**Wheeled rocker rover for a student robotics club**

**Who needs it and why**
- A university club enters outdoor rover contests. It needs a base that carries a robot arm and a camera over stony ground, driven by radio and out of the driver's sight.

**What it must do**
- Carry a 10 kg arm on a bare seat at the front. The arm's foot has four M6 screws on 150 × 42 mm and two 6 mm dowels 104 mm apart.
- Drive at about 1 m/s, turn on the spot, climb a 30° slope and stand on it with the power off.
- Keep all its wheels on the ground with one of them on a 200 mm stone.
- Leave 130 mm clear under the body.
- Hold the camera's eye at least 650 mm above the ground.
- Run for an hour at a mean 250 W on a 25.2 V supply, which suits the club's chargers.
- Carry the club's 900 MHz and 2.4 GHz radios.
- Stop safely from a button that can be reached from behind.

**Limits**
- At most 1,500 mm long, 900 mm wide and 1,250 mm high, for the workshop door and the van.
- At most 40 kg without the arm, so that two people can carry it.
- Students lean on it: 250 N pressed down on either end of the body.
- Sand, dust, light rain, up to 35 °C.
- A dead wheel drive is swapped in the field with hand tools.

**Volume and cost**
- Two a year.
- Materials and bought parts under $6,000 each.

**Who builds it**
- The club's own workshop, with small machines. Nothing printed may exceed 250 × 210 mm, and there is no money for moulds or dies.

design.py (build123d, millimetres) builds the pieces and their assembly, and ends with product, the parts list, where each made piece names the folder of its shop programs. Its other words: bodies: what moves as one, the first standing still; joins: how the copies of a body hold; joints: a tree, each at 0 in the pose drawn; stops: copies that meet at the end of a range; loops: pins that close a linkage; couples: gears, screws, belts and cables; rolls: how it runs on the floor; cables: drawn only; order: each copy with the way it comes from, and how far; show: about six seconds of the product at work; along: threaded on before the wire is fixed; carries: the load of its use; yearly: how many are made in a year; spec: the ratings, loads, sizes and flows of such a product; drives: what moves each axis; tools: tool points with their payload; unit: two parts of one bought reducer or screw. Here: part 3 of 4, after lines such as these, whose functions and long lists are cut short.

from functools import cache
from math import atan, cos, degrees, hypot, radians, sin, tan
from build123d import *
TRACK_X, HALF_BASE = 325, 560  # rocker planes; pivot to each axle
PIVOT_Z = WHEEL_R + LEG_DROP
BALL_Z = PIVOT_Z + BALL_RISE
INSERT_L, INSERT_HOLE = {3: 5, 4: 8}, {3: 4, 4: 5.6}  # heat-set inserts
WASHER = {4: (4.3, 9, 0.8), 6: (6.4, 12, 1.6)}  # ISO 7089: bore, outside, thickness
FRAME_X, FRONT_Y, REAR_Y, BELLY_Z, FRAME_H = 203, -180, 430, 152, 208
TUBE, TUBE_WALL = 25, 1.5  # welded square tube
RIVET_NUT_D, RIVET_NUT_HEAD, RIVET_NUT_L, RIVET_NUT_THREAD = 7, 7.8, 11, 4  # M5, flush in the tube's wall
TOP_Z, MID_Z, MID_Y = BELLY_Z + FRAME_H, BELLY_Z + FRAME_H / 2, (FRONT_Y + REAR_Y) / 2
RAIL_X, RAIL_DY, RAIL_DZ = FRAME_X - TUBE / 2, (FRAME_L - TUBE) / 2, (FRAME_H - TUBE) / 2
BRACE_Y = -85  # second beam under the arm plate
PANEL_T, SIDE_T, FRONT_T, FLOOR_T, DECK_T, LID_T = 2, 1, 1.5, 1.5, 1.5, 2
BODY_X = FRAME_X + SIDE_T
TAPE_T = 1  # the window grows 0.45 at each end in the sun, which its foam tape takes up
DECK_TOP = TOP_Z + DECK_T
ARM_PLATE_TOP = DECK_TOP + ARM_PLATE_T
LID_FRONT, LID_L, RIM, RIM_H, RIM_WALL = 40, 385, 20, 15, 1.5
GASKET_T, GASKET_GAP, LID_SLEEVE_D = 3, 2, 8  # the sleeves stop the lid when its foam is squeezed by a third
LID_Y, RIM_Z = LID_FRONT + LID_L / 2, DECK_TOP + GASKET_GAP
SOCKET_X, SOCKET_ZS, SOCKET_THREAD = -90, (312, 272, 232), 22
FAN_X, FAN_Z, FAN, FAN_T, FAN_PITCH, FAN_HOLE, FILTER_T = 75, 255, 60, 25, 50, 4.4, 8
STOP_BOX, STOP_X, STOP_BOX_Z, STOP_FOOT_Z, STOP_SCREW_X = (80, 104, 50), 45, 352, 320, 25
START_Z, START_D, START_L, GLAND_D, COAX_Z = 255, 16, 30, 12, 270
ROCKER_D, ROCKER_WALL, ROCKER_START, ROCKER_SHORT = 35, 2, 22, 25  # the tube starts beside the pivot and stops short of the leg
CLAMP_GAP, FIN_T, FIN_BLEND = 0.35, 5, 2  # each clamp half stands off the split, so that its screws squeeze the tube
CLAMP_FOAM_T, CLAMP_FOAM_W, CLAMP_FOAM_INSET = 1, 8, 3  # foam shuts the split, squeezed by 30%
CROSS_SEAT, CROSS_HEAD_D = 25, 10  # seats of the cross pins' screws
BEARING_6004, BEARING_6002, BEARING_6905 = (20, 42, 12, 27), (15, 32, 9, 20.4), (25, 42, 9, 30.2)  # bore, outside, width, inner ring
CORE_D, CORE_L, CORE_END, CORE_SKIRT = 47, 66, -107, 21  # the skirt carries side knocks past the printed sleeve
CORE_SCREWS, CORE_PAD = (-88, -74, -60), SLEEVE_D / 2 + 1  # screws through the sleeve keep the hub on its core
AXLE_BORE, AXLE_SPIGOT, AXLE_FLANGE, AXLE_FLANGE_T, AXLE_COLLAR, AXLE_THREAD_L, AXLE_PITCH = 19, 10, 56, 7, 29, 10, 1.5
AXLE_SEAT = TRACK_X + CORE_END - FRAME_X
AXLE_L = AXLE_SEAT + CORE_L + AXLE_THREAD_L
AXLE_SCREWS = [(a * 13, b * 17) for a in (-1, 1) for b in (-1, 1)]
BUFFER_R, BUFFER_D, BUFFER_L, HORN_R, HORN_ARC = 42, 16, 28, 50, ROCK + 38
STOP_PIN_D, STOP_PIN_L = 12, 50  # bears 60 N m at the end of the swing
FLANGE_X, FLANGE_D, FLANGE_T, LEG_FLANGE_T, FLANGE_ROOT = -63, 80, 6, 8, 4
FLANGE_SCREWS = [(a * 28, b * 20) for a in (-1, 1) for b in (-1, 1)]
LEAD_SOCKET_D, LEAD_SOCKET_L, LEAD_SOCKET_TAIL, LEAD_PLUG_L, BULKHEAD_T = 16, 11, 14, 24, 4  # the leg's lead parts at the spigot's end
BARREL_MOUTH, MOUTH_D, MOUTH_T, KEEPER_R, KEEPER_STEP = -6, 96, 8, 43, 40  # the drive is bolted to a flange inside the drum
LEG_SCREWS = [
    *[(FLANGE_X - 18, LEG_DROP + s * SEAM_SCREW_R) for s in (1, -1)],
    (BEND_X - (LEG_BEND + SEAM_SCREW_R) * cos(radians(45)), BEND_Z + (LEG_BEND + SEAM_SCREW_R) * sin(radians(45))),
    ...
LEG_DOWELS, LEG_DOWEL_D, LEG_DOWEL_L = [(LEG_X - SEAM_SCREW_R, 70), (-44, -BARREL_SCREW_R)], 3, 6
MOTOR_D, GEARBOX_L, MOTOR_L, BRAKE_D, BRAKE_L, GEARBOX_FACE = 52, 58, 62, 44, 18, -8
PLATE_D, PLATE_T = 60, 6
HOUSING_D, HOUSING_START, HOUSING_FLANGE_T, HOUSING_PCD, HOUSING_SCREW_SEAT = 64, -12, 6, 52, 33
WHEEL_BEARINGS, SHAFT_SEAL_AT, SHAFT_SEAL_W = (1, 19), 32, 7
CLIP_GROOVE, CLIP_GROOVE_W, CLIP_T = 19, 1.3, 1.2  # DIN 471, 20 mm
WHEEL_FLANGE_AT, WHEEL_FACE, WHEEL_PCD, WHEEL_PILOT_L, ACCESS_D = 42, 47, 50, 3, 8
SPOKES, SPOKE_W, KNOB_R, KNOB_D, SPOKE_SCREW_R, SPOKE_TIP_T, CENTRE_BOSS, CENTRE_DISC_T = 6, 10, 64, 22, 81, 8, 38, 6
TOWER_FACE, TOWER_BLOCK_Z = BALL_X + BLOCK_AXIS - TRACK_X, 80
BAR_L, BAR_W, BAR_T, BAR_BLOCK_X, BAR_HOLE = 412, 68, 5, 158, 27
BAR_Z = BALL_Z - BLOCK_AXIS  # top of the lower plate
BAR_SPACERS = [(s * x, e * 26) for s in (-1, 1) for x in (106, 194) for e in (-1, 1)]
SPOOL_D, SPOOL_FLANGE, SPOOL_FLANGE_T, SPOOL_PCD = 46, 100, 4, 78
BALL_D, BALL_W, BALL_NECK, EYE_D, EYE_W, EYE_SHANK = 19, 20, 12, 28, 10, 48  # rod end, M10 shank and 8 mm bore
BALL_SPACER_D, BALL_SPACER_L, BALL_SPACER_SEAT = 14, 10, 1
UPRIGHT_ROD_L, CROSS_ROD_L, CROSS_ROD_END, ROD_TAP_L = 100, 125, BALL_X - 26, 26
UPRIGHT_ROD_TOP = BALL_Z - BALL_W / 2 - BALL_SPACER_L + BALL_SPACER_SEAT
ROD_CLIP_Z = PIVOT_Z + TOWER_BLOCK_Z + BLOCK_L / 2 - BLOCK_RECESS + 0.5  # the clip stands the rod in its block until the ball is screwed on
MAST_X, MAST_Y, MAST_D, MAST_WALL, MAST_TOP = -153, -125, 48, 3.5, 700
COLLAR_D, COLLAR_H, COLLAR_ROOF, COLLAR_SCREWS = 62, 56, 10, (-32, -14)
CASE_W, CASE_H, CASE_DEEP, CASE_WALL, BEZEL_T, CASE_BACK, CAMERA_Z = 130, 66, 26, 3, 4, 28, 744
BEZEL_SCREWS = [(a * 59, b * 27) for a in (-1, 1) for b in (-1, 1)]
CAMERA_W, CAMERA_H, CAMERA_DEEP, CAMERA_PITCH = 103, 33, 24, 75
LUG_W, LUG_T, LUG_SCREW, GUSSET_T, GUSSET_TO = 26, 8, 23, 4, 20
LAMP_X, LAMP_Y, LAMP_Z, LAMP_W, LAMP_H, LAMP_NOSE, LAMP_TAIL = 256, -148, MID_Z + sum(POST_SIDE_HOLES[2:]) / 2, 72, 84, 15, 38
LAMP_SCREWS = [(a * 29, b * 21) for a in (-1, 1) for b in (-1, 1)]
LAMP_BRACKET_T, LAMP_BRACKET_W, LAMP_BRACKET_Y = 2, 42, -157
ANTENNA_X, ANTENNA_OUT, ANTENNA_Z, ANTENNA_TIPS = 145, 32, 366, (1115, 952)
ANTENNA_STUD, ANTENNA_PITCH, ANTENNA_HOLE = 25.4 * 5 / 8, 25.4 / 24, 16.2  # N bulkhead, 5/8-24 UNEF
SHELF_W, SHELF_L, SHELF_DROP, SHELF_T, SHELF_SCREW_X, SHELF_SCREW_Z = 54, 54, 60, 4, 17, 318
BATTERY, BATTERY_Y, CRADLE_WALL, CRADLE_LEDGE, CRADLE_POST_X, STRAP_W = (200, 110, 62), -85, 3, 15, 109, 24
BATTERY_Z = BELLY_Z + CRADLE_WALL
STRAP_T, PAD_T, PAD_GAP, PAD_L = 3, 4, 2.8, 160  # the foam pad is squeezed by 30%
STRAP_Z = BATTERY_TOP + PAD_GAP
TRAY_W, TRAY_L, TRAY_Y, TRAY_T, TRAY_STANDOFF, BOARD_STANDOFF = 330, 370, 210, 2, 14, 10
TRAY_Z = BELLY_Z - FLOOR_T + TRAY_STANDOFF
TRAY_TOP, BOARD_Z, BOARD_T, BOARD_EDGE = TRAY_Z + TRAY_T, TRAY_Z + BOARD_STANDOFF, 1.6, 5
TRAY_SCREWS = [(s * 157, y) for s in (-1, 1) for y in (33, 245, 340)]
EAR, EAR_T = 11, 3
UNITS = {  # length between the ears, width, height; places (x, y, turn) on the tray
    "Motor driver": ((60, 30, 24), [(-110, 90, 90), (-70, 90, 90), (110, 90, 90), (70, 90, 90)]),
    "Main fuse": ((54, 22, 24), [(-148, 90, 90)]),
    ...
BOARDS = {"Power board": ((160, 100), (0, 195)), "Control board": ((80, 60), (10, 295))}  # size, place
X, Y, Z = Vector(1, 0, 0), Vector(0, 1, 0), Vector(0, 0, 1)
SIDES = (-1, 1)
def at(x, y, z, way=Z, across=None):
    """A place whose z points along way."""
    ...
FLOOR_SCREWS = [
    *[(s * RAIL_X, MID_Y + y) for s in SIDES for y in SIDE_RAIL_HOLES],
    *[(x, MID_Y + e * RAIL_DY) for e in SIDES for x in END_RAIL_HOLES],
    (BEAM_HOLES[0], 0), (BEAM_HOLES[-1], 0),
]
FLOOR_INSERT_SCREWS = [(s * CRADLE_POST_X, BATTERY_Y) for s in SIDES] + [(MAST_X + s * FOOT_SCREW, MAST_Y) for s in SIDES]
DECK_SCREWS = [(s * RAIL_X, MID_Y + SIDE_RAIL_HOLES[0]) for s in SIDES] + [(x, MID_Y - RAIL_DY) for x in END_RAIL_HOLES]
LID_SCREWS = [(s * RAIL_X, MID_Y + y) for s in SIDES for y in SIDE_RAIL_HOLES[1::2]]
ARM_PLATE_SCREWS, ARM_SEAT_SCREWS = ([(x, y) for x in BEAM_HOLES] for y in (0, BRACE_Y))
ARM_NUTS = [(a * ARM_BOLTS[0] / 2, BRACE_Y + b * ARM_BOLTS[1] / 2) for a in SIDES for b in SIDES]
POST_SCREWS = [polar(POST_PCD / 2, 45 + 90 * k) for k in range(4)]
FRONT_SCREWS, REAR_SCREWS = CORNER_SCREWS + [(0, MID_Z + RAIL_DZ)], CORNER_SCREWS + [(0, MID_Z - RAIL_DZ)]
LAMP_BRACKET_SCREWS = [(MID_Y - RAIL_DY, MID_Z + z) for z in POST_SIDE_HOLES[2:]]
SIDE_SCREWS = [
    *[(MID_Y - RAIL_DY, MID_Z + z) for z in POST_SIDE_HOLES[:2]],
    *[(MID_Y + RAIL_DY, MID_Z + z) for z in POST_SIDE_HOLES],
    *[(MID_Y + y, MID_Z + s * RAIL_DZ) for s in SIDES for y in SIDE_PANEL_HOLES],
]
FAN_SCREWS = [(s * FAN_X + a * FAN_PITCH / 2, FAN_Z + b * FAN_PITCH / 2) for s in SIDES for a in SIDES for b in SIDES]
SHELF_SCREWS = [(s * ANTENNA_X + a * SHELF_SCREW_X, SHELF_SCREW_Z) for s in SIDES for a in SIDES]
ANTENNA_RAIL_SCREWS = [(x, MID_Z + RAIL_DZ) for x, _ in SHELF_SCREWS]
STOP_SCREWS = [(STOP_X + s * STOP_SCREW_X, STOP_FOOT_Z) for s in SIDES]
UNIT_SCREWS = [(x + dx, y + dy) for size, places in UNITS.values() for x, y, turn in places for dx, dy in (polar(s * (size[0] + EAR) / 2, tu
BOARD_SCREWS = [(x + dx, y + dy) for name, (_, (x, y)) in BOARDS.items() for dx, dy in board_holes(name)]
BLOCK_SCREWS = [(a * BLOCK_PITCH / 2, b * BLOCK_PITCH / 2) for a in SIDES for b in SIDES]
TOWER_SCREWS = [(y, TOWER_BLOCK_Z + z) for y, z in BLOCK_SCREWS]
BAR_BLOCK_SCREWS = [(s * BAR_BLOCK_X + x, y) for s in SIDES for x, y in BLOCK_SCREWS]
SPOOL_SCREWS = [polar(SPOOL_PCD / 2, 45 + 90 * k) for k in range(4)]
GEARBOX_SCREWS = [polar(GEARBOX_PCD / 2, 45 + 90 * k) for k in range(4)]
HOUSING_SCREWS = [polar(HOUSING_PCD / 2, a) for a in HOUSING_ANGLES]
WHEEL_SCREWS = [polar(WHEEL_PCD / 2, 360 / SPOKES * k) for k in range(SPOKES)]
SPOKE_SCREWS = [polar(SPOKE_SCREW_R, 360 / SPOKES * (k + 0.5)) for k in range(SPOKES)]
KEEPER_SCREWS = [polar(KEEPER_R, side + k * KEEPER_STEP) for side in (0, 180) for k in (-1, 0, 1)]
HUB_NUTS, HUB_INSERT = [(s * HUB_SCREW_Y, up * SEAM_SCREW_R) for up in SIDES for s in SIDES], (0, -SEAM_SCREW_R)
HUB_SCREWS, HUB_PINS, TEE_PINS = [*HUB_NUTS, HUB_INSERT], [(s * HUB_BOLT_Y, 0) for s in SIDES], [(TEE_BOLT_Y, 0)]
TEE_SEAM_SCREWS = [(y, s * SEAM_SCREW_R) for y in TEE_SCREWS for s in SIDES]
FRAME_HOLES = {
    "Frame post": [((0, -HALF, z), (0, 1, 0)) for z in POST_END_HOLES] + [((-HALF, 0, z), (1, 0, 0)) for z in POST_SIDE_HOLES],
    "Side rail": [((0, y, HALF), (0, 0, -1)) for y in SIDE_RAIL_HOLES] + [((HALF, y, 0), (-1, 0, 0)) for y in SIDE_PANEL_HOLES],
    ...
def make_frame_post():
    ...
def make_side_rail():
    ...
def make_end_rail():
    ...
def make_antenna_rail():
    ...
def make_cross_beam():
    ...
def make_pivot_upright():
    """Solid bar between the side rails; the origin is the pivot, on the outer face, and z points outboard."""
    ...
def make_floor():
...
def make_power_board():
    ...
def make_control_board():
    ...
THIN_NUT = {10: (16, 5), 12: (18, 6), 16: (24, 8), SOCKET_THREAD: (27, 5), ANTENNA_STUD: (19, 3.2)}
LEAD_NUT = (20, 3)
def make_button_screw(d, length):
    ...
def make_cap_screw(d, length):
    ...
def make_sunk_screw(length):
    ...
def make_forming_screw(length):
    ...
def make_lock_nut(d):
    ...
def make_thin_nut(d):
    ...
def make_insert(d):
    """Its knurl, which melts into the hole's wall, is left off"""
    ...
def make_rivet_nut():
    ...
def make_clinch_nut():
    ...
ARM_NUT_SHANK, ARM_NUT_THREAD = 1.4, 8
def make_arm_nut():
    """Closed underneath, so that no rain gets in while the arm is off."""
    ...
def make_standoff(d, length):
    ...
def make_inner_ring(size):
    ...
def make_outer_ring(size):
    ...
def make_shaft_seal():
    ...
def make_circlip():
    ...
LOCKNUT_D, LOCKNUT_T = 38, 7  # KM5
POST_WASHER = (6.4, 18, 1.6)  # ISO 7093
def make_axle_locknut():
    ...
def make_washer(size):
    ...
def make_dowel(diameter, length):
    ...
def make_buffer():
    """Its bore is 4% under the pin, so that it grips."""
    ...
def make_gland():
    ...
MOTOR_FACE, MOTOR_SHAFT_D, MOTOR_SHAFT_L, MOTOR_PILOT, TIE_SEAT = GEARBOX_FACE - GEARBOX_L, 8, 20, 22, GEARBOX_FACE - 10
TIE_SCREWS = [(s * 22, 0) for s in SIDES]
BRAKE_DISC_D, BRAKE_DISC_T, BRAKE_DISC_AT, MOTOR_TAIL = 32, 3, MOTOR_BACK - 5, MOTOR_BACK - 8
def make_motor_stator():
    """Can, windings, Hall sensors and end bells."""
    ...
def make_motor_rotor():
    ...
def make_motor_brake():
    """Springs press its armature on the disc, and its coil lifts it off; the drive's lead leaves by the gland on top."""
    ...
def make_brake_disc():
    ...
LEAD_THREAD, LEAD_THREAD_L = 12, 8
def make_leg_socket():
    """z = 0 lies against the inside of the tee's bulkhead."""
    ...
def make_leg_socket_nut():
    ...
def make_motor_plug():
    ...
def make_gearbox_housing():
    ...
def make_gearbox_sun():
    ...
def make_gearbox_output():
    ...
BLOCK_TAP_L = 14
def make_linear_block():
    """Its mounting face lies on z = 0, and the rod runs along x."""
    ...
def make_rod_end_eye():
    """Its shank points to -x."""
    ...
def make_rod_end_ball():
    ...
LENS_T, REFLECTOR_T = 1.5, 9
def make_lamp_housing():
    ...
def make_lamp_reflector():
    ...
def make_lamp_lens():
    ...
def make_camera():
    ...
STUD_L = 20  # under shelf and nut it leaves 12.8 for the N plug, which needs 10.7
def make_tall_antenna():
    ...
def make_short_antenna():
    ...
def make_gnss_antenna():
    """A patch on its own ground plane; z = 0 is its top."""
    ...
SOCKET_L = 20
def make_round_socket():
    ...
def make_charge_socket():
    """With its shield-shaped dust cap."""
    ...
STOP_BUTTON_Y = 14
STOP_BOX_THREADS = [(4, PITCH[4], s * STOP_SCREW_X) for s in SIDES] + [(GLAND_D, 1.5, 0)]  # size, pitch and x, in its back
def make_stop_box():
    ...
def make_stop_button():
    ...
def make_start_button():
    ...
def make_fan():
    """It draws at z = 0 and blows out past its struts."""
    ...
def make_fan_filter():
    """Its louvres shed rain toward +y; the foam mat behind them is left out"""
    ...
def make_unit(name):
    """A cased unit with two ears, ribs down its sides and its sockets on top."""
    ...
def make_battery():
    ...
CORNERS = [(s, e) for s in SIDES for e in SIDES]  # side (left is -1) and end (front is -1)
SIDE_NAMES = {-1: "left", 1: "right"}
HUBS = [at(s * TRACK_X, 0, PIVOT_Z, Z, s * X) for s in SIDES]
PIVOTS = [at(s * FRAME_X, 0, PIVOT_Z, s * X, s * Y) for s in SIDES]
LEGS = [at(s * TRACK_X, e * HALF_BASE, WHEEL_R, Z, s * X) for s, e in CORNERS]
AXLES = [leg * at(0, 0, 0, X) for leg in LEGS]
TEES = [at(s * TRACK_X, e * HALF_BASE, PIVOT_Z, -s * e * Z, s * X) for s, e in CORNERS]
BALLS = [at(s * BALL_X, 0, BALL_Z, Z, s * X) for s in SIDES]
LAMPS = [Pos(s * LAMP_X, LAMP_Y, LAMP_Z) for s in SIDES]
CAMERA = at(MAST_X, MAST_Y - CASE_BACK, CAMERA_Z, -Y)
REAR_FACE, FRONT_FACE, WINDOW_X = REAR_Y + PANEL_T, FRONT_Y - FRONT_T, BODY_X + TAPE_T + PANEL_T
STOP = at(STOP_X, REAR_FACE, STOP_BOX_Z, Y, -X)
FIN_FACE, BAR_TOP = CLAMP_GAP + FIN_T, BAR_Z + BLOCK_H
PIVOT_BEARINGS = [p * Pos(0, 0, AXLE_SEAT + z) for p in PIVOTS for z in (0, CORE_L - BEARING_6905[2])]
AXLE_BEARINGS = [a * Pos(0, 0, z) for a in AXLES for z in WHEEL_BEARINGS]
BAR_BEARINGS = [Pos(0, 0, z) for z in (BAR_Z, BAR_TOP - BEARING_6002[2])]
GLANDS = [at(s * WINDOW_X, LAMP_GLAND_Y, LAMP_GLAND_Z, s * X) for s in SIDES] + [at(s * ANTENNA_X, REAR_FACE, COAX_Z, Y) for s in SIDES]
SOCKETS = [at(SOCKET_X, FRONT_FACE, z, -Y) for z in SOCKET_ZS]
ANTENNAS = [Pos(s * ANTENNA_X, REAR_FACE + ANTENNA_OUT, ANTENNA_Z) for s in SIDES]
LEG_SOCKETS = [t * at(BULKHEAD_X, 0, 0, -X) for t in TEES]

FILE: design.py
LEG_FLANGE_BACK, TEE_FLANGE_BACK, MOUTH_BACK, LID_UNDERSIDE = FLANGE_X - LEG_FLANGE_T, FLANGE_X + FLANGE_T, BARREL_MOUTH - MOUTH_T, RIM_Z + RIM_H
DOWN = at(0, 0, 0, -Z)


def level(points, z, way=Z):
    return [at(x, y, z, way) for x, y in points]


def upright(points, y, way):
    return [at(x, y, z, way) for x, z in points]


def through(frames, points, x, way):
    """Places at (y, z) on the plane x of each frame."""
    return [f * at(x, y, z, way) for f in frames for y, z in points]


def on_axles(points, z, way=Z):
    return [a * at(x, y, z, way) for a in AXLES for x, y in points]


def pin_ends(frames, pins):
    """The cross pins' screws in each frame: the inner ones, then the outer ones."""
    return [place for f in frames for s in SIDES for place in through([f], pins, s * CROSS_SEAT, s * X)]


PLACES = {
    # frame and panels
    "Frame post": [at(s * RAIL_X, MID_Y + e * RAIL_DY, MID_Z, s * e * Z, -s * X) for s, e in CORNERS],
    "Side rail": [at(s * RAIL_X, MID_Y, MID_Z + up * RAIL_DZ, up * Z, s * X) for s, up in CORNERS],
    "End rail": [at(0, MID_Y + e * RAIL_DY, MID_Z + up * RAIL_DZ, up * Z, -e * up * X) for e, up in CORNERS[:3]],
    "Antenna rail": [Pos(0, MID_Y + RAIL_DY, MID_Z + RAIL_DZ)],
    "Cross beam": [at(0, y, MID_Z + up * RAIL_DZ, up * Z) for y, up in ((0, -1), (0, 1), (BRACE_Y, 1))],
    "Pivot upright": PIVOTS,
    "Floor": [Pos(0, 0, BELLY_Z - FLOOR_T)],
    "Floor screw": level(FLOOR_SCREWS, BELLY_Z - FLOOR_T, -Z),
    "Deck": [Pos(0, 0, TOP_Z)],
    "Deck screw": level(DECK_SCREWS, DECK_TOP),
    "Arm plate": [Pos(0, 0, DECK_TOP)],
    "Arm plate screw": level(ARM_PLATE_SCREWS, ARM_PLATE_TOP),
    "Arm seat screw": level(ARM_SEAT_SCREWS, ARM_PLATE_TOP),
    "Arm nut": level(ARM_NUTS, DECK_TOP),
    "Front panel": [at(0, FRONT_Y, 0, -Y)],
    "Front screw": upright(FRONT_SCREWS, FRONT_FACE, -Y),
    "Rear panel": [at(0, REAR_FACE, 0, -Y)],
    "Rear screw": upright(REAR_SCREWS, REAR_FACE, Y),
    "Side panel": [at(x, 0, 0, X) for x in (-BODY_X, FRAME_X)],
    "Window tape": [at(x, 0, 0, X) for x in (-BODY_X - TAPE_T, BODY_X)],
    "Window": [at(x, 0, 0, X) for x in (-WINDOW_X, BODY_X + TAPE_T)],
    "Side screw": [at(s * BODY_X, y, z, s * X) for s in SIDES for y, z in SIDE_SCREWS],
    "Lid gasket": [Pos(0, 0, RIM_Z - GASKET_T)],  # at its free thickness

    "Lid sleeve": level(LID_SCREWS, DECK_TOP),
    "Lid side": [at(s * (FRAME_X - RIM / 2), LID_Y, RIM_Z + RIM_H / 2, -s * Z, Y) for s in SIDES],
    "Lid end": [at(0, LID_Y + e * (LID_L - RIM) / 2, RIM_Z + RIM_H / 2, Z, e * X) for e in SIDES],
    "Lid top": [Pos(0, 0, LID_UNDERSIDE)],
    "GNSS antenna": [Pos(0, LID_Y, LID_UNDERSIDE)],
    "Lid screw": level(LID_SCREWS, LID_UNDERSIDE + LID_T),
    # rocker pivots
    "Rocker axle": PIVOTS,
    "Axle screw": [p * Pos(x, y, AXLE_FLANGE_T) for p in PIVOTS for x, y in AXLE_SCREWS],
    "Stop pin": [p * Pos(0, -BUFFER_R, BUFFER_L - STOP_PIN_L) for p in PIVOTS],
    "Buffer": [p * Pos(0, -BUFFER_R, 0) for p in PIVOTS],
    "Pivot seal": [p * Pos(0, 0, WINDOW_X - FRAME_X) for p in PIVOTS],
    "Pivot core": [p * Pos(0, 0, AXLE_SEAT) for p in PIVOTS],
    "Core screw": [h * at(x, -CORE_PAD, 0, -Y) for h in HUBS for x in CORE_SCREWS],
    "Pivot inner ring": PIVOT_BEARINGS,
    "Pivot outer ring": PIVOT_BEARINGS,
    "Pivot spacer": [p * Pos(0, 0, AXLE_SEAT + BEARING_6905[2]) for p in PIVOTS],
    "Axle locknut": [p * Pos(0, 0, AXLE_SEAT + CORE_L) for p in PIVOTS],
    "Hub inner": HUBS,
    "Hub outer": HUBS,
    "Hub screw": through(HUBS, HUB_SCREWS, FIN_FACE, X),
    "Hub nut": through(HUBS, HUB_NUTS, -FIN_FACE, -X),
    "Hub insert": through(HUBS, [HUB_INSERT], -CLAMP_GAP, X),
    "Hub gasket": through(HUBS, [(0, s * (ROCKER_D + CLAMP_FOAM_W) / 2) for s in SIDES], -CLAMP_GAP, X),  # at its free thickness
    "Hub pin": through(HUBS, HUB_PINS, 0, X),
    "Hub bolt": pin_ends(HUBS, HUB_PINS),
    # tubes, tees and legs
    "Rocker tube": [at(s * TRACK_X, e * ROCKER_START, PIVOT_Z, e * Y) for s, e in CORNERS],
    "Tee inner": TEES,
    "Tee outer": TEES,
    "Tee screw": through(TEES, TEE_SEAM_SCREWS, FIN_FACE, X),
    "Tee nut": through(TEES, TEE_SEAM_SCREWS, -FIN_FACE, -X),
    "Tee gasket": through(TEES, [(0, 0)], -CLAMP_GAP, X),  # at its free thickness
    "Tee pin": through(TEES, TEE_PINS, 0, X),
    "Tee bolt": pin_ends(TEES, TEE_PINS),
    "Leg socket": LEG_SOCKETS,
    "Leg socket nut": [p * Pos(0, 0, BULKHEAD_T) for p in LEG_SOCKETS],
    "Motor plug": [p * Pos(0, 0, LEAD_SOCKET_L) for p in LEG_SOCKETS],
    "Flange screw washer": through(TEES, FLANGE_SCREWS, LEG_FLANGE_BACK, -X),
    "Flange screw": through(TEES, FLANGE_SCREWS, LEG_FLANGE_BACK - WASHER[4][2], -X),
    "Flange nut washer": through(TEES, FLANGE_SCREWS, TEE_FLANGE_BACK, X),
    "Flange nut": through(TEES, FLANGE_SCREWS, TEE_FLANGE_BACK + WASHER[4][2], X),
    "Leg shell A": [leg * SHELL_FRAME.location for leg in LEGS],
    "Leg shell B": [leg * SHELL_FRAME.location * Rot(180, 0, 0) for leg in LEGS],
    "Leg screw": [leg * at(x, -s * FIN_T, z, -s * Y) for leg, (s, _) in zip(LEGS, CORNERS) for x, z in LEG_SCREWS],
    "Leg nut": [leg * at(x, s * FIN_T, z, s * Y) for leg, (s, _) in zip(LEGS, CORNERS) for x, z in LEG_SCREWS],
    "Leg dowel": [leg * at(x, -LEG_DOWEL_L / 2, z, Y) for leg in LEGS for x, z in LEG_DOWELS],
    "Keeper washer": on_axles(KEEPER_SCREWS, MOUTH_BACK, -Z),
    "Keeper screw": on_axles(KEEPER_SCREWS, MOUTH_BACK - WASHER[4][2], -Z),
    # drives and wheels
    "Motor stator": AXLES,
    "Motor rotor": AXLES,
    "Motor brake": AXLES,
    "Brake disc": on_axles([(0, 0)], BRAKE_DISC_AT),
    "Gearbox housing": AXLES,
    "Gearbox sun": AXLES,
    "Tie screw": on_axles(TIE_SCREWS, TIE_SEAT),
    "Gearbox output": AXLES,
    "Motor plate": on_axles([(0, 0)], GEARBOX_FACE),
    "Gearbox screw": on_axles(GEARBOX_SCREWS, GEARBOX_FACE + PLATE_T),
    "Bearing housing": AXLES,
    "Housing screw": on_axles(HOUSING_SCREWS, HOUSING_SCREW_SEAT),
    "Wheel inner ring": AXLE_BEARINGS,
    "Wheel outer ring": AXLE_BEARINGS,
    "Wheel spacer": on_axles([(0, 0)], WHEEL_BEARINGS[0] + BEARING_6004[2]),
    "Shaft seal": on_axles([(0, 0)], SHAFT_SEAL_AT),
    "Wheel shaft": AXLES,
    "Circlip": on_axles([(0, 0)], WHEEL_BEARINGS[0] - CLIP_T),
    "Wheel centre": on_axles([(0, 0)], WHEEL_FACE),
    "Drum left": AXLES[:2],
    "Drum right": AXLES[2:],
    "Spoke screw": on_axles(SPOKE_SCREWS, WHEEL_FACE + CENTRE_DISC_T),
    "Wheel screw": on_axles(WHEEL_SCREWS, WHEEL_FACE + CENTRE_DISC_T),
    # differential
    "Bar post": [Pos(0, 0, ARM_PLATE_TOP)],
    "Post screw": level(POST_SCREWS, DECK_TOP, -Z),
    "Bar inner ring": BAR_BEARINGS,
    "Bar outer ring": BAR_BEARINGS,
    "Post spacer": [Pos(0, 0, BAR_Z + BEARING_6002[2])],
    "Post washer": [Pos(0, 0, BAR_TOP)],
    "Post top screw": [Pos(0, 0, BAR_TOP + POST_WASHER[2])],
    "Bar spool": [Pos(0, 0, BAR_Z)],
    "Bar core": [Pos(0, 0, BAR_Z)],
    "Bar lower plate": [Pos(0, 0, BAR_Z - BAR_T)],
    "Bar upper plate": [Pos(0, 0, BAR_TOP)],
    "Bar spacer": level(BAR_SPACERS, BAR_Z),
    "Spacer screw": level(BAR_SPACERS, BAR_Z - BAR_T, -Z) + level(BAR_SPACERS, BAR_TOP + BAR_T),
    "Spool screw": level(SPOOL_SCREWS, BAR_Z - BAR_T, -Z) + level(SPOOL_SCREWS, BAR_TOP + BAR_T),
    "Spool nut": level(SPOOL_SCREWS, BAR_Z + SPOOL_FLANGE_T) + level(SPOOL_SCREWS, BAR_TOP - SPOOL_FLANGE_T, -Z),
    "Bar block": [Pos(s * BAR_BLOCK_X, 0, BAR_Z) for s in SIDES],
    "Bar block screw": level(BAR_BLOCK_SCREWS, BAR_Z - BAR_T, -Z),
    "Tower block": [h * at(TOWER_FACE, 0, TOWER_BLOCK_Z, -X, Z) for h in HUBS],
    "Tower washer": through(HUBS, TOWER_SCREWS, FIN_FACE, X),
    "Tower screw": through(HUBS, TOWER_SCREWS, FIN_FACE + WASHER[6][2], X),
    "Cross rod": [at(s * CROSS_ROD_END, 0, BALL_Z, s * X) for s in SIDES],
    "Rod end nut": [at(s * CROSS_ROD_END, 0, BALL_Z, s * X) for s in SIDES],
    "Rod end eye": BALLS,
    "Rod end ball": BALLS,
    "Ball spacer": [b * Pos(0, 0, -BALL_W / 2 - BALL_SPACER_L) for b in BALLS],
    "Upright rod": [b * Pos(0, 0, UPRIGHT_ROD_TOP - BALL_Z) for b in BALLS],
    "Rod clip": [b * Pos(0, 0, ROD_CLIP_Z - BALL_Z) for b in BALLS],
    "Ball screw": [b * Pos(0, 0, BALL_W / 2) for b in BALLS],
    # mast
    "Mast foot": [Pos(MAST_X, MAST_Y, BELLY_Z)],
    "Floor insert": level(FLOOR_INSERT_SCREWS, BELLY_Z, -Z),
    "Floor insert screw": level(FLOOR_INSERT_SCREWS, BELLY_Z - FLOOR_T, -Z),
    "Mast": [Pos(MAST_X, MAST_Y, MAST_TOP)],
    "Mast seal": [Pos(MAST_X, MAST_Y, DECK_TOP)],
    "Mast collar": [Pos(MAST_X, MAST_Y, MAST_TOP)],
    "Collar screw": [at(MAST_X, MAST_Y + COLLAR_SEAT, MAST_TOP + z, Y) for z in COLLAR_SCREWS],
    "Camera case": [CAMERA],
    "Case insert": [CAMERA * at(0, s * LUG_SCREW, 0, -Z) for s in SIDES],
    "Case screw": [CAMERA * at(0, s * LUG_SCREW, -LUG_T, -Z) for s in SIDES],
    "Camera": [CAMERA * Pos(0, 0, CASE_WALL)],
    "Camera screw": [CAMERA * at(s * CAMERA_PITCH / 2, 0, 0, -Z) for s in SIDES],
    "Camera bezel": [CAMERA * Pos(0, 0, CASE_DEEP)],
    "Bezel insert": [CAMERA * Pos(x, y, CASE_DEEP) for x, y in BEZEL_SCREWS],
    "Bezel screw": [CAMERA * Pos(x, y, CASE_DEEP + BEZEL_T) for x, y in BEZEL_SCREWS],
    "Hat": [Pos(MAST_X, MAST_Y - CASE_BACK - CASE_DEEP / 2, CAMERA_Z + CASE_H / 2)],
    # lamps, antennas and panel fittings
    "Lamp bracket": [at(s * BODY_X, LAMP_Y, LAMP_Z, s * Z, s * X) for s in SIDES],
    "Lamp bracket screw": [at(s * (BODY_X + LAMP_BRACKET_T), y, z, s * X) for s in SIDES for y, z in LAMP_BRACKET_SCREWS],
    "Lamp housing": LAMPS,
    "Lamp reflector": [p * at(0, LENS_T - LAMP_NOSE, 0, -Y) for p in LAMPS],
    "Lamp lens": [p * at(0, LENS_T - LAMP_NOSE, 0, -Y) for p in LAMPS],
    "Lamp face screw": [p * at(x, -LAMP_NOSE, z, -Y) for p in LAMPS for x, z in LAMP_SCREWS],
    "Lamp pivot screw": [p * at(0, 0, s * (LAMP_H / 2 + LAMP_BRACKET_T), s * Z) for p in LAMPS for s in SIDES],
    "Antenna bracket": [Pos(s * ANTENNA_X, REAR_FACE, ANTENNA_Z) for s in SIDES],
    "Shelf screw": upright(SHELF_SCREWS, REAR_FACE + SHELF_T, Y),
    "Antenna rail screw": upright(ANTENNA_RAIL_SCREWS, REAR_FACE + SHELF_T, Y),
    "Shelf nut": upright(SHELF_SCREWS, REAR_Y, -Y),
    "Tall antenna": ANTENNAS[:1],
    "Short antenna": ANTENNAS[1:],
    "Antenna nut": [a * Pos(0, 0, -SHELF_T) * DOWN for a in ANTENNAS],
    "Gland": GLANDS,
    "Gland nut": [g * Pos(0, 0, -PANEL_T) * DOWN for g in GLANDS],
    "Charge socket": SOCKETS[:1],
    "Network socket": SOCKETS[1:2],
    "Arm socket": SOCKETS[2:],
    "Socket nut": [p * Pos(0, 0, -FRONT_T) * DOWN for p in SOCKETS],
    "Stop box": [STOP],
    "Stop button": [STOP * Pos(0, STOP_BUTTON_Y, STOP_BOX[2])],
    "Stop box screw": upright(STOP_SCREWS, REAR_Y, -Y),
    "Stop gland": [at(STOP_X, REAR_Y, STOP_FOOT_Z, -Y)],
    "Start button": [at(0, REAR_FACE, START_Z, Y)],
    "Start nut": [at(0, REAR_Y, START_Z, -Y)],
    "Fan": [at(s * FAN_X, REAR_Y, FAN_Z, -Y) for s in SIDES],  # both blow in
    "Fan filter": [at(s * FAN_X, REAR_FACE, FAN_Z, Y) for s in SIDES],
    "Fan screw": upright(FAN_SCREWS, REAR_FACE + FILTER_T, Y),
    "Fan nut": upright(FAN_SCREWS, REAR_Y - FAN_T, -Y),
    # battery and tray
    "Battery cradle": [Pos(0, BATTERY_Y, BELLY_Z)],
    "Battery": [Pos(0, BATTERY_Y, BATTERY_Z)],
    "Battery strap": [Pos(0, BATTERY_Y, STRAP_Z)],
    "Battery pad": [Pos(0, BATTERY_Y, STRAP_Z - PAD_T)],  # at its free thickness
    "Strap insert": level(FLOOR_INSERT_SCREWS[:2], STRAP_Z),
    "Strap screw": level(FLOOR_INSERT_SCREWS[:2], STRAP_Z + STRAP_T),
    "Tray standoff": level(TRAY_SCREWS, BELLY_Z - FLOOR_T),
    "Tray": [Pos(0, 0, TRAY_Z)],
    "Tray nut": level(UNIT_SCREWS, TRAY_Z, -Z),
    "Tray screw": level(TRAY_SCREWS, TRAY_TOP),
    **{name: [Pos(x, y, TRAY_TOP) * Rot(0, 0, turn) for x, y, turn in places] for name, (_, places) in UNITS.items()},
    "Unit screw": level(UNIT_SCREWS, TRAY_TOP + EAR_T),
    "Board standoff": level(BOARD_SCREWS, TRAY_Z),
    **{name: [Pos(*place, BOARD_Z)] for name, (_, place) in BOARDS.items()},
    "Board screw": level(BOARD_SCREWS, BOARD_Z + BOARD_T),
}


# A rivet nut sits under each screw that goes into a tube: the member that holds it, and its place.
FRAME_SCREWS = [place.position for name in ("Floor screw", "Deck screw", "Arm plate screw", "Arm seat screw", "Front screw", "Rear screw", "Side screw", "Lid screw", "Lamp bracket screw", "Antenna rail screw") for place in PLACES[name]]
RIVET_NUTS = [
    (f"{member}-{k + 1}", Plane(nut)) for member, holes in FRAME_HOLES.items() for k, place in enumerate(PLACES[member]) for mouth, way in holes for nut in [place * at(*mouth, -Vector(way))]
    if any((screw - nut.position).length < TUBE for screw in FRAME_SCREWS if (screw - nut.position).cross(Plane(nut).z_dir).length < 0.1)
]
PLACES["Rivet nut"] = [nut.location for _, nut in RIVET_NUTS]


def placed(name, piece):
    return [place * piece for place in PLACES[name]]


if __name__ == "__main__":
    assembly = Compound(children=[
        *placed("Frame post", make_frame_post()),  # Frame post
        *placed("Side rail", make_side_rail()),  # Side rail
        *placed("End rail", make_end_rail()),  # End rail
        *placed("Antenna rail", make_antenna_rail()),  # Antenna rail
        *placed("Cross beam", make_cross_beam()),  # Cross beam
        *placed("Pivot upright", make_pivot_upright()),  # Pivot upright
        *placed("Rivet nut", make_rivet_nut()),  # Rivet nut
        *placed("Floor", make_floor()),  # Floor
        *placed("Floor screw", make_button_screw(5, 12)),  # Floor screw
        *placed("Deck", make_deck()),  # Deck
        *placed("Deck screw", make_button_screw(5, 12)),  # Deck screw
        *placed("Arm plate", make_arm_plate()),  # Arm plate
        *placed("Arm plate screw", make_button_screw(5, 16)),  # Arm plate screw
        *placed("Arm seat screw", make_sunk_screw(16)),  # Arm seat screw
        *placed("Arm nut", make_arm_nut()),  # Arm nut
        *placed("Front panel", make_front_panel()),  # Front panel
        *placed("Front screw", make_button_screw(5, 12)),  # Front screw
        *placed("Rear panel", make_rear_panel()),  # Rear panel
        *placed("Rear screw", make_button_screw(5, 12)),  # Rear screw
        *placed("Side panel", make_side_panel()),  # Side panel
        *placed("Window tape", make_window_tape()),  # Window tape
        *placed("Window", make_window()),  # Window
        *placed("Side screw", make_button_screw(5, 12)),  # Side screw
        *placed("Lid gasket", make_lid_gasket()),  # Lid gasket
        *placed("Lid sleeve", make_lid_sleeve()),  # Lid sleeve
        *placed("Lid side", make_lid_side()),  # Lid side
        *placed("Lid end", make_lid_end()),  # Lid end
        *placed("Lid top", make_lid_top()),  # Lid top
        *placed("GNSS antenna", make_gnss_antenna()),  # GNSS antenna
        *placed("Lid screw", make_button_screw(5, 30)),  # Lid screw
        *placed("Rocker axle", make_rocker_axle()),  # Rocker axle
        *placed("Axle screw", make_button_screw(5, 20)),  # Axle screw
        *placed("Stop pin", make_dowel(STOP_PIN_D, STOP_PIN_L)),  # Stop pin
        *placed("Buffer", make_buffer()),  # Buffer
        *placed("Pivot seal", make_pivot_seal()),  # Pivot seal
        *placed("Pivot core", make_pivot_core()),  # Pivot core
        *placed("Core screw", make_button_screw(5, 10)),  # Core screw
        *placed("Pivot inner ring", make_inner_ring(BEARING_6905)),  # Pivot inner ring
        *placed("Pivot outer ring", make_outer_ring(BEARING_6905)),  # Pivot outer ring
        *placed("Pivot spacer", make_pivot_spacer()),  # Pivot spacer
        *placed("Axle locknut", make_axle_locknut()),  # Axle locknut
        *placed("Hub inner", make_hub_inner()),  # Hub inner
        *placed("Hub outer", make_hub_outer()),  # Hub outer
        *placed("Hub screw", make_button_screw(4, 16)),  # Hub screw
        *placed("Hub nut", make_lock_nut(4)),  # Hub nut
        *placed("Hub insert", make_insert(4)),  # Hub insert
        *placed("Hub gasket", make_hub_gasket()),  # Hub gasket
        *placed("Hub pin", make_cross_pin()),  # Hub pin
        *placed("Hub bolt", make_button_screw(5, 10)),  # Hub bolt
        *placed("Rocker tube", make_rocker_tube()),  # Rocker tube
        *placed("Tee inner", make_tee_inner()),  # Tee inner
        *placed("Tee outer", make_tee_outer()),  # Tee outer
        *placed("Tee screw", make_button_screw(4, 16)),  # Tee screw
        *placed("Tee nut", make_lock_nut(4)),  # Tee nut
        *placed("Tee gasket", make_tee_gasket()),  # Tee gasket
        *placed("Tee pin", make_cross_pin()),  # Tee pin
        *placed("Tee bolt", make_button_screw(5, 10)),  # Tee bolt
        *placed("Leg socket", make_leg_socket()),  # Leg socket
        *placed("Leg socket nut", make_leg_socket_nut()),  # Leg socket nut
        *placed("Motor plug", make_motor_plug()),  # Motor plug
        *placed("Flange screw washer", make_washer(WASHER[4])),  # Flange screw washer
        *placed("Flange screw", make_button_screw(4, 22)),  # Flange screw
        *placed("Flange nut washer", make_washer(WASHER[4])),  # Flange nut washer
        *placed("Flange nut", make_lock_nut(4)),  # Flange nut
        *placed("Leg shell A", make_leg_shell_a()),  # Leg shell A
        *placed("Leg shell B", make_leg_shell_b()),  # Leg shell B
        *placed("Leg screw", make_button_screw(4, 16)),  # Leg screw
        *placed("Leg nut", make_lock_nut(4)),  # Leg nut
        *placed("Leg dowel", make_dowel(LEG_DOWEL_D, LEG_DOWEL_L)),  # Leg dowel
        *placed("Keeper washer", make_washer(WASHER[4])),  # Keeper washer
        *placed("Keeper screw", make_button_screw(4, 16)),  # Keeper screw
        *placed("Motor stator", make_motor_stator()),  # Motor stator
        *placed("Motor rotor", make_motor_rotor()),  # Motor rotor
        *placed("Motor brake", make_motor_brake()),  # Motor brake
        *placed("Brake disc", make_brake_disc()),  # Brake disc
        *placed("Gearbox housing", make_gearbox_housing()),  # Gearbox housing
        *placed("Gearbox sun", make_gearbox_sun()),  # Gearbox sun
        *placed("Tie screw", make_cap_screw(3, 55)),  # Tie screw
        *placed("Gearbox output", make_gearbox_output()),  # Gearbox output
        *placed("Motor plate", make_motor_plate()),  # Motor plate
        *placed("Gearbox screw", make_sunk_screw(16)),  # Gearbox screw
        *placed("Bearing housing", make_bearing_housing()),  # Bearing housing
        *placed("Housing screw", make_cap_screw(4, 40)),  # Housing screw
        *placed("Wheel inner ring", make_inner_ring(BEARING_6004)),  # Wheel inner ring
        *placed("Wheel outer ring", make_outer_ring(BEARING_6004)),  # Wheel outer ring
        *placed("Wheel spacer", make_wheel_spacer()),  # Wheel spacer
        *placed("Shaft seal", make_shaft_seal()),  # Shaft seal
        *placed("Wheel shaft", make_wheel_shaft()),  # Wheel shaft
        *placed("Circlip", make_circlip()),  # Circlip
        *placed("Wheel centre", make_wheel_centre()),  # Wheel centre
        *placed("Drum left", make_drum_left()),  # Drum left
        *placed("Drum right", make_drum_right()),  # Drum right
        *placed("Spoke screw", make_forming_screw(19)),  # Spoke screw
        *placed("Wheel screw", make_button_screw(5, 12)),  # Wheel screw
        *placed("Bar post", make_bar_post()),  # Bar post
        *placed("Post screw", make_sunk_screw(16)),  # Post screw
        *placed("Bar inner ring", make_inner_ring(BEARING_6002)),  # Bar inner ring
        *placed("Bar outer ring", make_outer_ring(BEARING_6002)),  # Bar outer ring
        *placed("Post spacer", make_post_spacer()),  # Post spacer
        *placed("Post washer", make_washer(POST_WASHER)),  # Post washer
        *placed("Post top screw", make_button_screw(6, 12)),  # Post top screw
        *placed("Bar spool", make_bar_spool()),  # Bar spool
        *placed("Bar core", make_bar_core()),  # Bar core
        *placed("Bar lower plate", make_bar_lower_plate()),  # Bar lower plate
        *placed("Bar upper plate", make_bar_upper_plate()),  # Bar upper plate
        *placed("Bar spacer", make_bar_spacer()),  # Bar spacer
        *placed("Spacer screw", make_button_screw(5, 16)),  # Spacer screw
        *placed("Spool screw", make_button_screw(5, 16)),  # Spool screw
        *placed("Spool nut", make_lock_nut(5)),  # Spool nut
        *placed("Bar block", make_linear_block()),  # Bar block
        *placed("Bar block screw", make_button_screw(6, 16)),  # Bar block screw
        *placed("Tower block", make_linear_block()),  # Tower block
        *placed("Tower washer", make_washer(WASHER[6])),  # Tower washer
        *placed("Tower screw", make_button_screw(6, 45)),  # Tower screw
        *placed("Cross rod", make_cross_rod()),  # Cross rod
        *placed("Rod end nut", make_thin_nut(10)),  # Rod end nut
        *placed("Rod end eye", make_rod_end_eye()),  # Rod end eye
        *placed("Rod end ball", make_rod_end_ball()),  # Rod end ball
        *placed("Ball spacer", make_ball_spacer()),  # Ball spacer
        *placed("Upright rod", make_upright_rod()),  # Upright rod
        *placed("Rod clip", make_circlip()),  # Rod clip
        *placed("Ball screw", make_button_screw(8, 45)),  # Ball screw
        *placed("Mast foot", make_mast_foot()),  # Mast foot
        *placed("Floor insert", make_insert(4)),  # Floor insert
        *placed("Floor insert screw", make_button_screw(4, 10)),  # Floor insert screw
        *placed("Mast", make_mast()),  # Mast
        *placed("Mast seal", make_mast_seal()),  # Mast seal
        *placed("Mast collar", make_mast_collar()),  # Mast collar
        *placed("Collar screw", make_forming_screw(19)),  # Collar screw
        *placed("Camera case", make_camera_case()),  # Camera case
        *placed("Case insert", make_insert(4)),  # Case insert
        *placed("Case screw", make_button_screw(4, 16)),  # Case screw
        *placed("Camera", make_camera()),  # Camera
        *placed("Camera screw", make_button_screw(4, 8)),  # Camera screw
        *placed("Camera bezel", make_camera_bezel()),  # Camera bezel
        *placed("Bezel insert", make_insert(3)),  # Bezel insert
        *placed("Bezel screw", make_cap_screw(3, 8)),  # Bezel screw
        *placed("Hat", make_hat()),  # Hat
        *placed("Lamp bracket", make_lamp_bracket()),  # Lamp bracket
        *placed("Lamp bracket screw", make_button_screw(5, 16)),  # Lamp bracket screw
        *placed("Lamp housing", make_lamp_housing()),  # Lamp housing
        *placed("Lamp reflector", make_lamp_reflector()),  # Lamp reflector
        *placed("Lamp lens", make_lamp_lens()),  # Lamp lens
        *placed("Lamp face screw", make_button_screw(3, 6)),  # Lamp face screw
        *placed("Lamp pivot screw", make_button_screw(6, 12)),  # Lamp pivot screw
        *placed("Antenna bracket", make_antenna_bracket()),  # Antenna bracket
        *placed("Shelf screw", make_button_screw(4, 12)),  # Shelf screw
        *placed("Antenna rail screw", make_button_screw(5, 16)),  # Antenna rail screw
        *placed("Shelf nut", make_lock_nut(4)),  # Shelf nut
        *placed("Tall antenna", make_tall_antenna()),  # Tall antenna
        *placed("Short antenna", make_short_antenna()),  # Short antenna
        *placed("Antenna nut", make_thin_nut(ANTENNA_STUD)),  # Antenna nut
        *placed("Gland", make_gland()),  # Gland
        *placed("Gland nut", make_thin_nut(12)),  # Gland nut
        *placed("Charge socket", make_charge_socket()),  # Charge socket
        *placed("Network socket", make_round_socket()),  # Network socket
        *placed("Arm socket", make_round_socket()),  # Arm socket
        *placed("Socket nut", make_thin_nut(SOCKET_THREAD)),  # Socket nut
        *placed("Stop box", make_stop_box()),  # Stop box
        *placed("Stop button", make_stop_button()),  # Stop button
        *placed("Stop box screw", make_button_screw(4, 10)),  # Stop box screw
        *placed("Stop gland", make_gland()),  # Stop gland
        *placed("Start button", make_start_button()),  # Start button
        *placed("Start nut", make_thin_nut(START_D)),  # Start nut

        *placed("Fan", make_fan()),  # Fan
        *placed("Fan filter", make_fan_filter()),  # Fan filter
        *placed("Fan screw", make_button_screw(4, 45)),  # Fan screw
        *placed("Fan nut", make_lock_nut(4)),  # Fan nut
        *placed("Battery cradle", make_battery_cradle()),  # Battery cradle
        *placed("Battery", make_battery()),  # Battery
        *placed("Battery strap", make_battery_strap()),  # Battery strap
        *placed("Battery pad", make_battery_pad()),  # Battery pad
        *placed("Strap insert", make_insert(4)),  # Strap insert
        *placed("Strap screw", make_button_screw(4, 10)),  # Strap screw
        *placed("Tray standoff", make_standoff(4, TRAY_STANDOFF)),  # Tray standoff
        *placed("Tray", make_tray()),  # Tray
        *placed("Tray nut", make_clinch_nut()),  # Tray nut
        *placed("Tray screw", make_button_screw(4, 10)),  # Tray screw
        *placed("Motor driver", make_unit("Motor driver")),  # Motor driver
        *placed("Main fuse", make_unit("Main fuse")),  # Main fuse
        *placed("Contactor", make_unit("Contactor")),  # Contactor
        *placed("Brake chopper", make_unit("Brake chopper")),  # Brake chopper
        *placed("Dump resistor", make_unit("Dump resistor")),  # Dump resistor
        *placed("Converter 12 V", make_unit("Converter 12 V")),  # Converter 12 V
        *placed("Converter 5 V", make_unit("Converter 5 V")),  # Converter 5 V
        *placed("Computer", make_unit("Computer")),  # Computer
        *placed("Network switch", make_unit("Network switch")),  # Network switch
        *placed("Radio 900 MHz", make_unit("Radio 900 MHz")),  # Radio 900 MHz
        *placed("Radio 2400 MHz", make_unit("Radio 2400 MHz")),  # Radio 2400 MHz
        *placed("Navigation unit", make_unit("Navigation unit")),  # Navigation unit
        *placed("Unit screw", make_button_screw(4, 8)),  # Unit screw
        *placed("Board standoff", make_standoff(3, BOARD_STANDOFF)),  # Board standoff
        *placed("Power board", make_power_board()),  # Power board
        *placed("Control board", make_control_board()),  # Control board
        *placed("Board screw", make_button_screw(3, 6)),  # Board screw
    ])


# ================================================================ the product
YELLOW, TEAL, BLACK, GREY = "#f0a012", "#0e7f8e", "#1c1c1e", "#c9c9d0"
AL, AL_SHEET = "aluminium 6061-T6", "aluminium 5052-H32"
MADE = {  # material and finish
    **dict.fromkeys(("Frame post", "Side rail", "End rail", "Antenna rail", "Cross beam", "Pivot upright", "Lid side", "Lid end"), (AL, f"{BLACK} paint")),
    **dict.fromkeys(("Floor", "Front panel", "Rear panel"), (AL_SHEET, f"{TEAL} paint")),
    **dict.fromkeys(("Deck", "Side panel", "Lamp bracket", "Antenna bracket"), (AL_SHEET, f"{BLACK} paint")),
    **dict.fromkeys(("Tray", "Battery strap"), (AL_SHEET, "aluminium")),
    **dict.fromkeys(("Arm plate", "Pivot core", "Pivot spacer", "Motor plate", "Wheel spacer", "Post spacer", "Bar core", "Lid sleeve", "Hub pin", "Tee pin", "Upright rod", "Cross rod"), (AL, "aluminium")),
    **dict.fromkeys(("Bar lower plate", "Bar upper plate", "Bar spacer", "Bar post"), (AL, f"{YELLOW} paint")),
    **dict.fromkeys(("Hub inner", "Hub outer", "Tee inner", "Tee outer", "Drum left", "Drum right", "Bar spool", "Mast collar"), ("PETG", f"{YELLOW} plastic")),
    **dict.fromkeys(("Leg shell A", "Leg shell B"), ("ASA", f"{YELLOW} plastic")),
    **dict.fromkeys(("Mast foot", "Battery cradle"), ("PETG", f"{BLACK} plastic")),
    **dict.fromkeys(("Camera case", "Camera bezel"), ("PETG", f"{GREY} plastic")),
    **dict.fromkeys(("Rocker axle", "Wheel shaft"), ("alloy steel 42CrMo4", "zinc steel")),
    **dict.fromkeys(BOARDS, ("FR4", "green plastic")),
    "Mast": ("ABS", f"{BLACK} plastic"),
    "Bearing housing": (AL, "black anodised aluminium"),
    "Window": ("acrylic", "clear"),
    "Lid top": ("ASA", f"{TEAL} plastic"),
    **dict.fromkeys(("Lid gasket", "Battery pad", "Hub gasket", "Tee gasket", "Pivot seal", "Mast seal", "Window tape"), ("foam", "black rubber")),
    "Rocker tube": (AL, f"{TEAL} paint"),
    "Wheel centre": ("PETG", f"{TEAL} plastic"),
    "Ball spacer": (AL, f"{BLACK} paint"),
    "Hat": ("PETG", "#6b3a2c plastic"),
}
STANDARD = {
    "ISO7380 M3x6": ["Board screw", "Lamp face screw"],
    "ISO4762 M3x55": ["Tie screw"],
    "ISO4762 M3x8": ["Bezel screw"],
    "ISO7380 M4x8": ["Camera screw", "Unit screw"],
    "ISO7380 M4x10": ["Floor insert screw", "Strap screw", "Tray screw", "Stop box screw"],
    "ISO7380 M4x12": ["Shelf screw"],
    "ISO7380 M4x16": ["Hub screw", "Tee screw", "Leg screw", "Keeper screw", "Case screw"],
    "ISO7380 M4x22": ["Flange screw"],
    "ISO7380 M4x45": ["Fan screw"],
    "ISO4762 M4x40": ["Housing screw"],
    "ISO7380 M5x10": ["Hub bolt", "Tee bolt", "Core screw"],
    "ISO7380 M5x12": ["Floor screw", "Deck screw", "Front screw", "Rear screw", "Side screw", "Wheel screw"],
    "ISO7380 M5x16": ["Arm plate screw", "Lamp bracket screw", "Antenna rail screw", "Spacer screw", "Spool screw"],
    "ISO7380 M5x20": ["Axle screw"],
    "ISO7380 M5x30": ["Lid screw"],
    "ISO10642 M5x16": ["Gearbox screw", "Post screw", "Arm seat screw"],
    "ISO7380 M6x12": ["Post top screw", "Lamp pivot screw"],
    "ISO7380 M6x16": ["Bar block screw"],
    "ISO7380 M6x45": ["Tower screw"],
    "ISO7380 M8x45": ["Ball screw"],
    "TAPPING 4.2x19": ["Spoke screw", "Collar screw"],
    "ISO2338 3x6": ["Leg dowel"],
    "ISO2338 12x50": ["Stop pin"],
    "CLINCH M4": ["Tray nut"],
    "ISO7089 M4": ["Flange screw washer", "Flange nut washer", "Keeper washer"],
    "ISO7089 M6": ["Tower washer"],
    "ISO10511 M4": ["Hub nut", "Tee nut", "Leg nut", "Flange nut", "Shelf nut", "Fan nut"],
    "ISO7040 M5": ["Spool nut"],
    "ISO4035 M10": ["Rod end nut"],
    "ISO4035 M12x1.5": ["Gland nut"],
    "ISO4035 M16x1": ["Start nut"],
    "INSERT M3x5": ["Bezel insert"],
    "STANDOFF M3x10": ["Board standoff"],
    "STANDOFF M4x14": ["Tray standoff"],
    "BEARING 6004": ["Wheel inner ring", "Wheel outer ring"],  # 2RS and C3, since both rings sit tight
    "BEARING 6002": ["Bar inner ring", "Bar outer ring"],
    "GLAND M12": ["Gland", "Stop gland"],
}
BLACK_SCREWS = ("Side screw", "Deck screw", "Lid screw", "Bezel screw", "Lamp bracket screw", "Spacer screw", "Bar block screw", "Tie screw")


def thread(male, d, pitch, start, end):
    return {"male": male, "d": d, "pitch": pitch, "from": list(start), "to": list(end)}


def unit(name, finish, grams, **more):
    return {"bought": name, "finish": finish, "grams": grams, **more}


MOTOR = "brushless DC motor 52 mm, 24 V 120 W, 4750 rpm, IP54, with Hall sensors, thermistor and a spring-applied brake 24 V 3 W, 0.2 N m"
GEARBOX, PIVOT_BEARING = "planetary gearbox 52 mm, two stages, 50:1, 20 N m", "ball bearing 6905-2RS, 25 x 42 x 9"
LAMP, ROD_END, STOP_STATION = "LED work lamp 12 V 18 W", "rod end M10, high-misalignment ball with 8 mm bore", "emergency stop switch in its box, latching, 1 NC, 24 V 6 A"
LINEAR_BLOCK = unit("linear bearing block SC20UU with a dry-running polymer liner 20 x 32 x 42", "aluminium", 195, threads=[thread(False, 6, 1, (x, y, 0), (x, y, BLOCK_TAP_L)) for x, y in BLOCK_SCREWS])
SOCKET_MALE = [thread(True, SOCKET_THREAD, 1.5, (0, 0, 0), (0, 0, -SOCKET_L))]
STUD_MALE = [thread(True, ANTENNA_STUD, ANTENNA_PITCH, (0, 0, 0), (0, 0, -STUD_L))]
INSERT_M4 = unit("heat-set insert M4 x 8, for a 5.6 hole", "brass", 1.1, threads=[thread(False, 4, 0.7, (0, 0, 0), (0, 0, -INSERT_L[4]))])
CIRCLIP = unit("circlip DIN 471 20 x 1.2", "blackened steel", 1.3, material="spring steel", flexible=True)
BOUGHT = {
    "Motor stator": unit(MOTOR, "blackened steel", 380, threads=[thread(False, 3, 0.5, (x, y, MOTOR_FACE), (x, y, MOTOR_FACE - 10)) for x, y in TIE_SCREWS]),
    "Motor rotor": unit(MOTOR, "steel", 120),
    "Motor brake": unit(MOTOR, "zinc steel", 125),
    "Brake disc": unit(MOTOR, "blackened steel", 10),
    "Leg socket": unit("sealed keyed panel socket M16, 3 poles 15 A and 8 for signals", "black plastic", 10, threads=[
        thread(True, LEAD_SOCKET_D, 1, (0, 0, 0), (0, 0, LEAD_SOCKET_L)), thread(False, LEAD_THREAD, 1, (0, 0, LEAD_SOCKET_L), (0, 0, LEAD_SOCKET_L - LEAD_THREAD_L - 1)),
    ]),
    "Leg socket nut": unit("panel nut M16 x 1", "brass", 3.5, threads=[thread(False, LEAD_SOCKET_D, 1, (0, 0, 0), (0, 0, LEAD_NUT[1]))]),
    "Motor plug": unit("sealed keyed cable plug with M12 coupling, 3 poles 15 A and 8 for signals", "black plastic", 9, threads=[thread(True, LEAD_THREAD, 1, (0, 0, 0), (0, 0, -LEAD_THREAD_L))]),
    "Gearbox housing": unit(GEARBOX, "steel", 380, threads=[thread(False, 5, 0.8, (x, y, GEARBOX_FACE), (x, y, GEARBOX_FACE - 12)) for x, y in GEARBOX_SCREWS]),
    "Gearbox sun": unit(GEARBOX, "steel", 22),
    "Gearbox output": unit(GEARBOX, "steel", 120),
    "Rivet nut": unit("blind rivet nut M5, small countersunk head", "aluminium", 0.7, material=AL_SHEET, threads=[thread(False, 5, 0.8, (0, 0, -RIVET_NUT_THREAD), (0, 0, -RIVET_NUT_L))]),
    "Shaft seal": unit("radial shaft seal 25 x 42 x 7", "black rubber", 10, material="rubber NBR"),
    **dict.fromkeys(("Circlip", "Rod clip"), CIRCLIP),
    **dict.fromkeys(("Floor insert", "Strap insert", "Case insert", "Hub insert"), INSERT_M4),
    "Arm nut": unit("blind self-clinching nut M6", "zinc steel", 5, threads=[thread(False, 6, 1, (0, 0, ARM_NUT_SHANK), (0, 0, -ARM_NUT_THREAD))]),
    "Pivot inner ring": unit(PIVOT_BEARING, "steel", 15),
    "Pivot outer ring": unit(PIVOT_BEARING, "steel", 27),
    "Axle locknut": unit("shaft nut KM5, M25 x 1.5", "steel", 25, threads=[thread(False, BEARING_6905[0], AXLE_PITCH, (0, 0, 0), (0, 0, LOCKNUT_T))]),
    "Buffer": unit("rubber sleeve 11.5 x 16 x 28", "black rubber", 3, material="rubber NR"),
    "Post washer": unit("large washer ISO 7093 M6", "zinc steel", 3),
    "Bar block": LINEAR_BLOCK,
    "Tower block": LINEAR_BLOCK,
    "Rod end eye": unit(ROD_END, "steel", 45, threads=[thread(True, 10, 1.5, (-18, 0, 0), (-EYE_SHANK, 0, 0))]),
    "Rod end ball": unit(ROD_END, "chrome", 20),
    "Camera": unit("stereo depth camera, USB 3, 5 V 4 W", "black plastic", 90, threads=[thread(False, 4, 0.7, (s * CAMERA_PITCH / 2, 0, 0), (s * CAMERA_PITCH / 2, 0, 8)) for s in SIDES]),
    "Lamp housing": unit(LAMP, f"{BLACK} paint", 230, material="aluminium A380", threads=[
        *[thread(False, 6, 1, (0, 0, s * LAMP_H / 2), (0, 0, s * (LAMP_H / 2 - 12))) for s in SIDES],
        *[thread(False, 3, 0.5, (x, -LAMP_NOSE, z), (x, 9 - LAMP_NOSE, z)) for x, z in LAMP_SCREWS],
    ]),
    "Lamp reflector": unit(LAMP, "chrome", 15),
    "Lamp lens": unit(LAMP, "clear", 6, material="PC"),
    "Tall antenna": unit("glass-fibre omni antenna 900 MHz, N bulkhead", "#e4e6ee plastic", 380, threads=STUD_MALE),
    "Short antenna": unit("glass-fibre omni antenna 2.4 GHz, N bulkhead", "#e4e6ee plastic", 320, threads=STUD_MALE),
    "Antenna nut": unit("serrated N bulkhead nut 5/8-24 UNEF", "chrome", 3, threads=[thread(False, ANTENNA_STUD, ANTENNA_PITCH, (0, 0, 0), (0, 0, THIN_NUT[ANTENNA_STUD][1]))]),
    "GNSS antenna": unit("active GNSS patch antenna with ground plane, self-adhesive, 3.3 V 0.05 W", "black plastic", 40),
    "Charge socket": unit("panel charging socket 29.4 V 10 A with dust cap, M22", f"{YELLOW} plastic", 25, threads=SOCKET_MALE),
    "Network socket": unit("panel RJ45 socket with screw cap, M22", "black plastic", 25, threads=SOCKET_MALE),
    "Arm socket": unit("panel power socket 24 V 15 A with screw cap, M22", "black plastic", 30, threads=SOCKET_MALE),
    "Socket nut": unit("panel nut M22 x 1.5", "black plastic", 2, threads=[thread(False, SOCKET_THREAD, 1.5, (0, 0, 0), (0, 0, THIN_NUT[SOCKET_THREAD][1]))]),
    "Stop box": unit(STOP_STATION, f"{YELLOW} plastic", 130, threads=[thread(False, size, pitch, (x, STOP_FOOT_Z - STOP_BOX_Z, 0), (x, STOP_FOOT_Z - STOP_BOX_Z, 10)) for size, pitch, x in STOP_BOX_THREADS]),
    "Stop button": unit(STOP_STATION, "red plastic", 20),
    "Start button": unit("sealed push button 16 mm, momentary, 1 NO, 24 V 2 A", "green plastic", 15, threads=[thread(True, START_D, 1, (0, 0, 0), (0, 0, -16))]),
    "Fan": unit("fan 60 x 25, 12 V 2 W", "black plastic", 55, material="PBT-GF30"),
    "Fan filter": unit("louvred fan filter 60 mm with foam mat", "black plastic", 10, material="ABS"),
    "Battery": unit("lithium-ion battery 7S6P 25.2 V 18 Ah, with 60 A protection board, fused charging port and thermistor", "#2a4f9e plastic", 2600),
    "Motor driver": unit("brushless motor driver 12-55 V 30 A, current limit, CAN, Hall and thermistor inputs, brake output", "#3a3a3e paint", 90),
    "Main fuse": unit("two-way fuse holder 32 V, with a MIDI fuse 60 A and a blade fuse 2 A", "red plastic", 50),
    "Contactor": unit("DC contactor 100 A, coil 24 V 3 W, with auxiliary contact 1 NO 2 A", "black plastic", 190),
    "Brake chopper": unit("brake chopper, switching at 31 V, 15 A", "#3a3a3e paint", 35),
    "Dump resistor": unit("aluminium-housed resistor 2.2 ohm 100 W", "aluminium", 70),
    "Converter 12 V": unit("DC-DC converter 18-75 V to 12 V 10 A", "aluminium", 180),
    "Converter 5 V": unit("DC-DC converter 18-75 V to 5 V 3 A", "aluminium", 70),
    "Computer": unit("embedded vision computer 12 V 25 W with heat sink", "#3a3a3e paint", 350),
    "Network switch": unit("5-port network switch 12 V 3 W with passive PoE", "#4a5a78 paint", 130),
    "Radio 900 MHz": unit("network radio 900 MHz, PoE 6 W", "white plastic", 110),
    "Radio 2400 MHz": unit("network radio 2.4 GHz, PoE 6 W", "white plastic", 110),
    "Navigation unit": unit("GNSS receiver and inertial sensor, 5 V 1 W", "red plastic", 30),
}
PLANNED_THREADS = {  # where a made piece screws into another that isn't a standard screw
    "Rocker axle": [thread(True, BEARING_6905[0], AXLE_PITCH, (0, 0, AXLE_L), (0, 0, AXLE_SEAT + CORE_L - 2))],
}


def every(*pieces):
    return [f"{piece}-{k + 1}" for piece in pieces for k in range(len(PLACES[piece]))]


def share(k, parts, *pieces):
    """The copies of these pieces that belong to side or corner k of so many."""
    return [name for piece in pieces for n in [len(PLACES[piece]) // parts] for name in every(piece)[k * n:(k + 1) * n]]


def one(piece, k=0):
    return f"{piece}-{k + 1}"


def drum(k):
    return one("Drum left", k) if k < 2 else one("Drum right", k - 2)


ON_ROCKER_SIDE = ("Hub inner", "Hub outer", "Hub screw", "Hub nut", "Hub insert", "Hub gasket", "Hub pin", "Hub bolt", "Pivot core", "Core screw", "Pivot outer ring", "Tower block", "Tower washer", "Tower screw")
ON_ROCKER_CORNER = (
    "Rocker tube", "Tee inner", "Tee outer", "Tee screw", "Tee nut", "Tee gasket", "Tee pin", "Tee bolt", "Leg socket", "Leg socket nut", "Motor plug",
    "Flange screw", "Flange screw washer", "Flange nut", "Flange nut washer", "Leg shell A", "Leg shell B", "Leg screw", "Leg nut", "Leg dowel", "Keeper screw", "Keeper washer",
    "Motor stator", "Motor brake", "Gearbox housing", "Tie screw", "Motor plate", "Gearbox screw", "Bearing housing", "Housing screw", "Wheel outer ring", "Shaft seal",
)
ON_WHEEL = ("Gearbox output", "Wheel shaft", "Wheel inner ring", "Wheel spacer", "Circlip", "Wheel centre", "Spoke screw", "Wheel screw")
ON_BAR = ("Bar spool", "Bar core", "Bar outer ring", "Bar lower plate", "Bar upper plate", "Bar spacer", "Spacer screw", "Spool screw", "Spool nut", "Bar block", "Bar block screw")
BOTH = list(enumerate(SIDE_NAMES.values()))
